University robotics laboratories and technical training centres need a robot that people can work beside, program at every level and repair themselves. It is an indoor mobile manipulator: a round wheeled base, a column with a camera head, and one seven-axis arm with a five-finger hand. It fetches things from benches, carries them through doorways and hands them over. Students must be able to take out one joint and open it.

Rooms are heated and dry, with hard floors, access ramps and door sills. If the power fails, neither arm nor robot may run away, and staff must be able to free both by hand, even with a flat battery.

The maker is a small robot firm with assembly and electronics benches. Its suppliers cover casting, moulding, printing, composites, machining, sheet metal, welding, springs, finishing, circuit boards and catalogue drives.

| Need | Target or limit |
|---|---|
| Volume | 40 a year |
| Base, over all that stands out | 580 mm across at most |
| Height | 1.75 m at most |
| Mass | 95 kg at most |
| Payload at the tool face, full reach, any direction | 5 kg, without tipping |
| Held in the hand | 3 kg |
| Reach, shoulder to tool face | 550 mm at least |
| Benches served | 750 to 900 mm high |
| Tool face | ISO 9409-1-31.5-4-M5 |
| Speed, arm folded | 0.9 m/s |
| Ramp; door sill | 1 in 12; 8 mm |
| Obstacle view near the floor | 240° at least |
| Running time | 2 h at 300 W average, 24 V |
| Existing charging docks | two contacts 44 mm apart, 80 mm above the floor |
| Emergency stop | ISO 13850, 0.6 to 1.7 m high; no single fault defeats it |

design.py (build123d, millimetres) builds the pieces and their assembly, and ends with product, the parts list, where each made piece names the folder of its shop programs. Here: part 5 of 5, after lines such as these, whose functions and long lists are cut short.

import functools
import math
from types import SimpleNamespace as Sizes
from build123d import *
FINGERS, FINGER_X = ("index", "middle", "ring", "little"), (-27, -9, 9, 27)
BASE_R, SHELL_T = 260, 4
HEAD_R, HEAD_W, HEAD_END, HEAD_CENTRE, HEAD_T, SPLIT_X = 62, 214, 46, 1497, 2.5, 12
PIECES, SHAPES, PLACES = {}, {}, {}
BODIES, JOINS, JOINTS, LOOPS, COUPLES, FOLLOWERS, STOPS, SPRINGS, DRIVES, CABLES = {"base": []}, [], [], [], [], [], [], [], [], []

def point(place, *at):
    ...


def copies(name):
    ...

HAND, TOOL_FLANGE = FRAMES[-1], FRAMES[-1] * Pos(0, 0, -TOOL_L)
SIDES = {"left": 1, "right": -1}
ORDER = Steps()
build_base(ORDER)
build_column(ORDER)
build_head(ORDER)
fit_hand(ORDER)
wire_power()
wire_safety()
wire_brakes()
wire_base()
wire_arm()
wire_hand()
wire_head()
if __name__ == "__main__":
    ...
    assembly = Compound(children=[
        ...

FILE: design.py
        *copies("Bump stop"),  # Bump stop
        *copies("Button screw M6x16"),  # Button screw M6x16
        *copies("Front skirt"),  # Front skirt
        *copies("Rim half"),  # Rim half
        *copies("Shell tab"),  # Shell tab
        *copies("Insert M4x8"),  # Insert M4x8
        *copies("Ultrasonic sensor"),  # Ultrasonic sensor
        *copies("Panel nut M18"),  # Panel nut M18
        *copies("Button screw M4x12"),  # Button screw M4x12
        *copies("Rear skirt"),  # Rear skirt
        *copies("Socket bezel"),  # Socket bezel
        *copies("Charging socket"),  # Charging socket
        *copies("Panel nut M22"),  # Panel nut M22
        *copies("Charge lamp"),  # Charge lamp
        *copies("Panel nut M8"),  # Panel nut M8
        *copies("Stud M8x80"),  # Stud M8x80
        *copies("Slot spacer"),  # Slot spacer
        *copies("Slot liner"),  # Slot liner
        *copies("Computer"),  # Computer
        *copies("Cap screw M4x6"),  # Cap screw M4x6
        *copies("Wheel driver"),  # Wheel driver
        *copies("Safety controller"),  # Safety controller
        *copies("Contactor"),  # Contactor
        *copies("Precharge resistor"),  # Precharge resistor
        *copies("Cap screw M3x6"),  # Cap screw M3x6
        *copies("Precharge relay"),  # Precharge relay
        *copies("Standby battery"),  # Standby battery
        *copies("Standoff"),  # Standoff
        *copies("Power board"),  # Power board
        *copies("Upper post"),  # Upper post
        *copies("Deck"),  # Deck
        *copies("Cap screw M8x20"),  # Cap screw M8x20
        *copies("Front band"),  # Front band
        *copies("Button screw M4x16"),  # Button screw M4x16
        *copies("Rear band"),  # Rear band
        *copies("Button bezel"),  # Button bezel
        *copies("Power button"),  # Power button
        *copies("Reset button"),  # Reset button
        *copies("Mast foot"),  # Mast foot
        *copies("Mast"),  # Mast
        *copies("Gusset"),  # Gusset
        *copies("Cable sleeve 40x22"),  # Cable sleeve 40x22
        *copies("Base cover"),  # Base cover
        *copies("Cover boss"),  # Cover boss
        *copies("Cap screw M4x30"),  # Cap screw M4x30
        *copies("Collar"),  # Collar
        *copies("Shell carrier"),  # Shell carrier
        *copies("Button screw M4x8"),  # Button screw M4x8
        *copies("Lower column shell"),  # Lower column shell
        *copies("Stop disc"),  # Stop disc
        *copies("Emergency stop button"),  # Emergency stop button
        *copies("Panel nut M16"),  # Panel nut M16
        *copies("Tapping screw 3.5x13"),  # Tapping screw 3.5x13
        *copies("Column ring"),  # Column ring
        *copies("Pedestal"),  # Pedestal
        *copies("Pin 6x24"),  # Pin 6x24
        *copies("Arm controller"),  # Arm controller
        *copies("Cap screw M3x12"),  # Cap screw M3x12
        *copies("Bearing housing 20"),  # Bearing housing 20
        *copies("Pin 3x6"),  # Pin 3x6
        *copies("Crossed roller outer 30"),  # Crossed roller outer 30
        *copies("Crossed roller inner 30"),  # Crossed roller inner 30
        *copies("Seal ring 20"),  # Seal ring 20
        *copies("Countersunk screw M3x12"),  # Countersunk screw M3x12
        *copies("Lip seal 40"),  # Lip seal 40
        *copies("Output flange 20"),  # Output flange 20
        *copies("Hardened pin 4x20"),  # Hardened pin 4x20
        *copies("Hardened pin 4x10"),  # Hardened pin 4x10
        *copies("Bearing hub 20"),  # Bearing hub 20
        *copies("Flexspline 20"),  # Flexspline 20
        *copies("Boss ring 20"),  # Boss ring 20
        *copies("Cap screw M3x22"),  # Cap screw M3x22
        *copies("Circular spline 20"),  # Circular spline 20
        *copies("Motor flange 20"),  # Motor flange 20
        *copies("Rotor shaft 20"),  # Rotor shaft 20
        *copies("Tube bush large"),  # Tube bush large
        *copies("Rotor 20"),  # Rotor 20
        *copies("Bearing 6703 inner"),  # Bearing 6703 inner
        *copies("Bearing 6703 outer"),  # Bearing 6703 outer
        *copies("Wave generator 20"),  # Wave generator 20
        *copies("Tube seal large"),  # Tube seal large
        *copies("Button screw M3x16"),  # Button screw M3x16
        *copies("Motor housing 20"),  # Motor housing 20
        *copies("Stator 20"),  # Stator 20
        *copies("Brake seat 20"),  # Brake seat 20
        *copies("Cable sleeve 8x1.5"),  # Cable sleeve 8x1.5
        *copies("Cap screw M3x25"),  # Cap screw M3x25
        *copies("Brake large"),  # Brake large
        *copies("Brake disc large"),  # Brake disc large
        *copies("Brake hub large"),  # Brake hub large
        *copies("Cap screw M2x14"),  # Cap screw M2x14
        *copies("Code disc large"),  # Code disc large
        *copies("Cable tube 20"),  # Cable tube 20
        *copies("Magnet ring large"),  # Magnet ring large
        *copies("Drive board large"),  # Drive board large
        *copies("Board spacer"),  # Board spacer
        *copies("Lead pad"),  # Lead pad
        *copies("Lead clamp large"),  # Lead clamp large
        *copies("Countersunk screw M2x14"),  # Countersunk screw M2x14
        *copies("Countersunk screw M3x8"),  # Countersunk screw M3x8
        *copies("Band 20"),  # Band 20
        *copies("Shoulder housing"),  # Shoulder housing
        *copies("Rating plate"),  # Rating plate
        *copies("Upper arm housing"),  # Upper arm housing
        *copies("Cable sleeve 7.5x14"),  # Cable sleeve 7.5x14
        *copies("Bearing housing 17"),  # Bearing housing 17
        *copies("Seal ring 17"),  # Seal ring 17
        *copies("Countersunk screw M2.5x12"),  # Countersunk screw M2.5x12
        *copies("Output flange 17"),  # Output flange 17
        *copies("Bearing hub 17"),  # Bearing hub 17
        *copies("Flexspline 17"),  # Flexspline 17
        *copies("Boss ring 17"),  # Boss ring 17
        *copies("Circular spline 17"),  # Circular spline 17
        *copies("Motor flange 17"),  # Motor flange 17
        *copies("Rotor shaft 17"),  # Rotor shaft 17
        *copies("Rotor 17"),  # Rotor 17
        *copies("Bearing 6702 inner"),  # Bearing 6702 inner
        *copies("Bearing 6702 outer"),  # Bearing 6702 outer
        *copies("Wave generator 17"),  # Wave generator 17
        *copies("Motor housing 17"),  # Motor housing 17
        *copies("Stator 17"),  # Stator 17
        *copies("Brake seat 17"),  # Brake seat 17
        *copies("Cable tube 17"),  # Cable tube 17
        *copies("Countersunk screw M3x6"),  # Countersunk screw M3x6
        *copies("Band 17"),  # Band 17
        *copies("Elbow housing"),  # Elbow housing
        *copies("Forearm housing"),  # Forearm housing
        *copies("Bearing housing 14"),  # Bearing housing 14
        *copies("Crossed roller outer 25"),  # Crossed roller outer 25
        *copies("Crossed roller inner 25"),  # Crossed roller inner 25
        *copies("Seal ring 14"),  # Seal ring 14
        *copies("Lip seal 30"),  # Lip seal 30
        *copies("Output flange 14"),  # Output flange 14
        *copies("Hardened pin 3x16"),  # Hardened pin 3x16
        *copies("Hardened pin 3x10"),  # Hardened pin 3x10
        *copies("Bearing hub 14"),  # Bearing hub 14
        *copies("Flexspline 14"),  # Flexspline 14
        *copies("Boss ring 14"),  # Boss ring 14
        *copies("Cap screw M3x20"),  # Cap screw M3x20
        *copies("Circular spline 14"),  # Circular spline 14
        *copies("Motor flange 14"),  # Motor flange 14
        *copies("Rotor shaft 14"),  # Rotor shaft 14
        *copies("Tube bush small"),  # Tube bush small
        *copies("Rotor 14"),  # Rotor 14
        *copies("Bearing 6701 inner"),  # Bearing 6701 inner
        *copies("Bearing 6701 outer"),  # Bearing 6701 outer
        *copies("Wave generator 14"),  # Wave generator 14
        *copies("Tube seal small"),  # Tube seal small
        *copies("Motor housing 14"),  # Motor housing 14
        *copies("Stator 14"),  # Stator 14
        *copies("Brake seat 14"),  # Brake seat 14
        *copies("Brake small"),  # Brake small
        *copies("Brake disc small"),  # Brake disc small
        *copies("Brake hub small"),  # Brake hub small
        *copies("Code disc small"),  # Code disc small
        *copies("Cable tube 14"),  # Cable tube 14
        *copies("Magnet ring small"),  # Magnet ring small
        *copies("Drive board small"),  # Drive board small
        *copies("Lead clamp small"),  # Lead clamp small
        *copies("Band 14"),  # Band 14
        *copies("Wrist housing"),  # Wrist housing
        *copies("Hand link housing"),  # Hand link housing
        *copies("Tool flange"),  # Tool flange
        *copies("Pin 5x12"),  # Pin 5x12
        *copies("Tool socket"),  # Tool socket
        *copies("Tool fuse"),  # Tool fuse
        *copies("Joint cap 20"),  # Joint cap 20
        *copies("Countersunk screw M2x12"),  # Countersunk screw M2x12
        *copies("Barrel lid 20"),  # Barrel lid 20
        *copies("Countersunk screw M2x5"),  # Countersunk screw M2x5
        *copies("Joint cap 17"),  # Joint cap 17
        *copies("Barrel lid 17"),  # Barrel lid 17
        *copies("Joint cap 14"),  # Joint cap 14
        *copies("Barrel lid 14"),  # Barrel lid 14
        *copies("Shoulder plate"),  # Shoulder plate
        *copies("Cap screw M6x25"),  # Cap screw M6x25
        *copies("Arm plug"),  # Arm plug
        *copies("Front middle shell"),  # Front middle shell
        *copies("Brake release button"),  # Brake release button
        *copies("Rear middle shell"),  # Rear middle shell
        *copies("Head seat"),  # Head seat
        *copies("Tapping screw 4.2x13"),  # Tapping screw 4.2x13
        *copies("Upper column shell"),  # Upper column shell
        *copies("Servo case"),  # Servo case
        *copies("Servo output"),  # Servo output
        *copies("Tapping screw 2.9x9.5"),  # Tapping screw 2.9x9.5
        *copies("Neck"),  # Neck
        *copies("Tapping screw 3.5x19"),  # Tapping screw 3.5x19
        *copies("Bearing 6805 outer"),  # Bearing 6805 outer
        *copies("Bearing 6805 inner"),  # Bearing 6805 inner
        *copies("Head yoke"),  # Head yoke
        *copies("Insert M3x6"),  # Insert M3x6
        *copies("Head front"),  # Head front
        *copies("Depth camera"),  # Depth camera
        *copies("Shoulder screw 4x6"),  # Shoulder screw 4x6
        *copies("Head rear"),  # Head rear
        *copies("Hand adapter"),  # Hand adapter
        *copies("Cap screw M5x16"),  # Cap screw M5x16
        *copies("Palm"),  # Palm
        *copies("Knuckle frame"),  # Knuckle frame
        *copies("Finger spring"),  # Finger spring
        *copies("Finger end long"),  # Finger end long
        *copies("Fingertip"),  # Fingertip
        *copies("Finger link"),  # Finger link
        *copies("Knurled pin 2x8"),  # Knurled pin 2x8
        *copies("Finger proximal"),  # Finger proximal
        *copies("Knurled pin 2x14"),  # Knurled pin 2x14
        *copies("Knurled pin 3x15"),  # Knurled pin 3x15
        *copies("Knurled pin 3x8"),  # Knurled pin 3x8
        *copies("Actuator case long"),  # Actuator case long
        *copies("Actuator rod long"),  # Actuator rod long
        *copies("Shoulder screw 3x4"),  # Shoulder screw 3x4
        *copies("Finger end short"),  # Finger end short
        *copies("Tapping screw 2.2x13"),  # Tapping screw 2.2x13
        *copies("Thumb base"),  # Thumb base
        *copies("Thumb end"),  # Thumb end
        *copies("Actuator case short"),  # Actuator case short
        *copies("Actuator rod short"),  # Actuator rod short
        *copies("Countersunk screw M2x6"),  # Countersunk screw M2x6
        *copies("Knurled pin 4x32"),  # Knurled pin 4x32
        *copies("Actuator case fork"),  # Actuator case fork
        *copies("Actuator rod fork"),  # Actuator rod fork
        *copies("Cap screw M2x8"),  # Cap screw M2x8
        *copies("Actuator hub"),  # Actuator hub
        *copies("Hand back"),  # Hand back
        *copies("Cable sleeve 5x8"),  # Cable sleeve 5x8
        *copies("Palm pad"),  # Palm pad
        *copies("Countersunk screw M3x10"),  # Countersunk screw M3x10
        *copies("Tool plug"),  # Tool plug
    ])

    product = {
        "name": "mobile manipulator: wheeled service robot with a column, a seven-axis arm and a five-finger hand",
        "yearly": 40,
        "pieces": PIECES,
        "bodies": BODIES,
        "joins": JOINS,
        "joints": JOINTS,
        "stops": STOPS,
        "loops": LOOPS,
        "couples": COUPLES,
        "followers": FOLLOWERS,
        "springs": SPRINGS,
        "rolls": {"along": [1, 0, 0], "wheels": [[f"{name} wheel", f"Hub motor wheel-{k}"] for k, name in enumerate(SIDES, 1)] + [[f"castor wheel {k}", f"Castor wheel-{k}"] for k in range(1, 5)]},
        "drives": DRIVES,
        "tools": [{"on": "Tool flange-1", "at": point(HAND), "payload_kg": 5}],
        # Rails, all from the battery (24 V, 30 Ah) through the 60 A main fuse beside it, and then each through its own fuse on the power board:
        #   Wheels, 30 A, and arm, 20 A, each through its own pole of both contactors. The first contactor and the precharge relay close onto a 10 ohm resistor, and the second contactor bridges both 0.3 s later.
        #     Wheel driver, 2 x 15 A -> a hub motor cable each (phases, encoder).
        #     Arm plug -> arm controller, which keeps the arm's draw to 15 A -> red, black and signal lead (CAN pair, brake release) from board to board through the seven hollow joints -> 2 A fuse -> tool socket -> the loop to the hand.
        #     Each drive board feeds its motor (three leads; 18 A at J1 to J4, 8 A at the wrist) and its brake (two leads), and reads its code disc and its magnet ring from its underside.
        #     The hand's hub feeds its six actuators at 8 V.
        #   Logic, 5 A, through the power button -> safety controller, and 12 V 5 A -> computer -> scanner and camera (USB), ultrasonic sensors (RS485), CAN to wheel driver and arm controller.
        #   Auxiliary, 5 A, through the safety controller's contacts -> the coils of contactors and precharge relay, and 6 V 3 A for each head servo, with the computer's servo bus;
        #     and on through a relay of the power board -> the two wheel brakes. The wheel driver's brake output pulls that relay in only while its motors hold: at rest, at a trip or without power the brakes are on.
        #   Brake release, 2 A, from the auxiliary fuse or, if the battery is flat, the standby battery, and live only while the stop circuit is open -> two buttons that must be held: one frees the wheels, the other the arm, which must be carried. The arm's line also makes each drive board short its motor.
        #   Charge, 10 A, through a 15 A fuse <- an ideal diode each <- socket, dock contacts. Either lights the lamp and tells the computer, which then doesn't drive.
        # Stop: each channel runs through one contact of both buttons, in series. The safety controller tells wheel driver and computer to brake at once. 0.3 s later one channel drops the first contactor,
        #   and the other the second and the precharge relay: either alone leaves drives and all nine brakes without power.
        #   It starts again only on the reset button, and only if all three mirror contacts show that they had opened.
        # The signal lead's three cores are drawn as one wire, and the signal wires of the actuators are drawn with their two supply leads
        "cables": CABLES,
        "order": ORDER,  # each cable is threaded and plugged before the piece that closes it in; those steps are left out
        "show": [
            {"move": {"roll": 300, "head pan": -45, "head tilt": 20}, "seconds": 1.2},
            {"move": {"J1": 90, "J2": 20, "J3": -30, "J4": 10, "J5": 70, "J6": 25, "J7": 30, "head pan": -15}, "seconds": 1.8},
            {"move": {**{name: 5 for name in FINGERS}, "thumb": 1, "thumb swing": -2}, "seconds": 0.8},
            {"move": {"J1": 145, "J2": 0, "J3": 30, "J4": 45, "J5": -20, "J6": -45, "J7": 120, "head pan": 30, "head tilt": -10}, "seconds": 1.6},
            {"move": {**{name: 0 for name in FINGERS}, "thumb": 0, "thumb swing": 0}, "seconds": 0.6}],
        "spec": {"grams": 82600,
                 "volts": 24, "watts": 300, "run_hours": 2, "size": [2 * BASE_R, None, HEAD_CENTRE + HEAD_R]},
    }
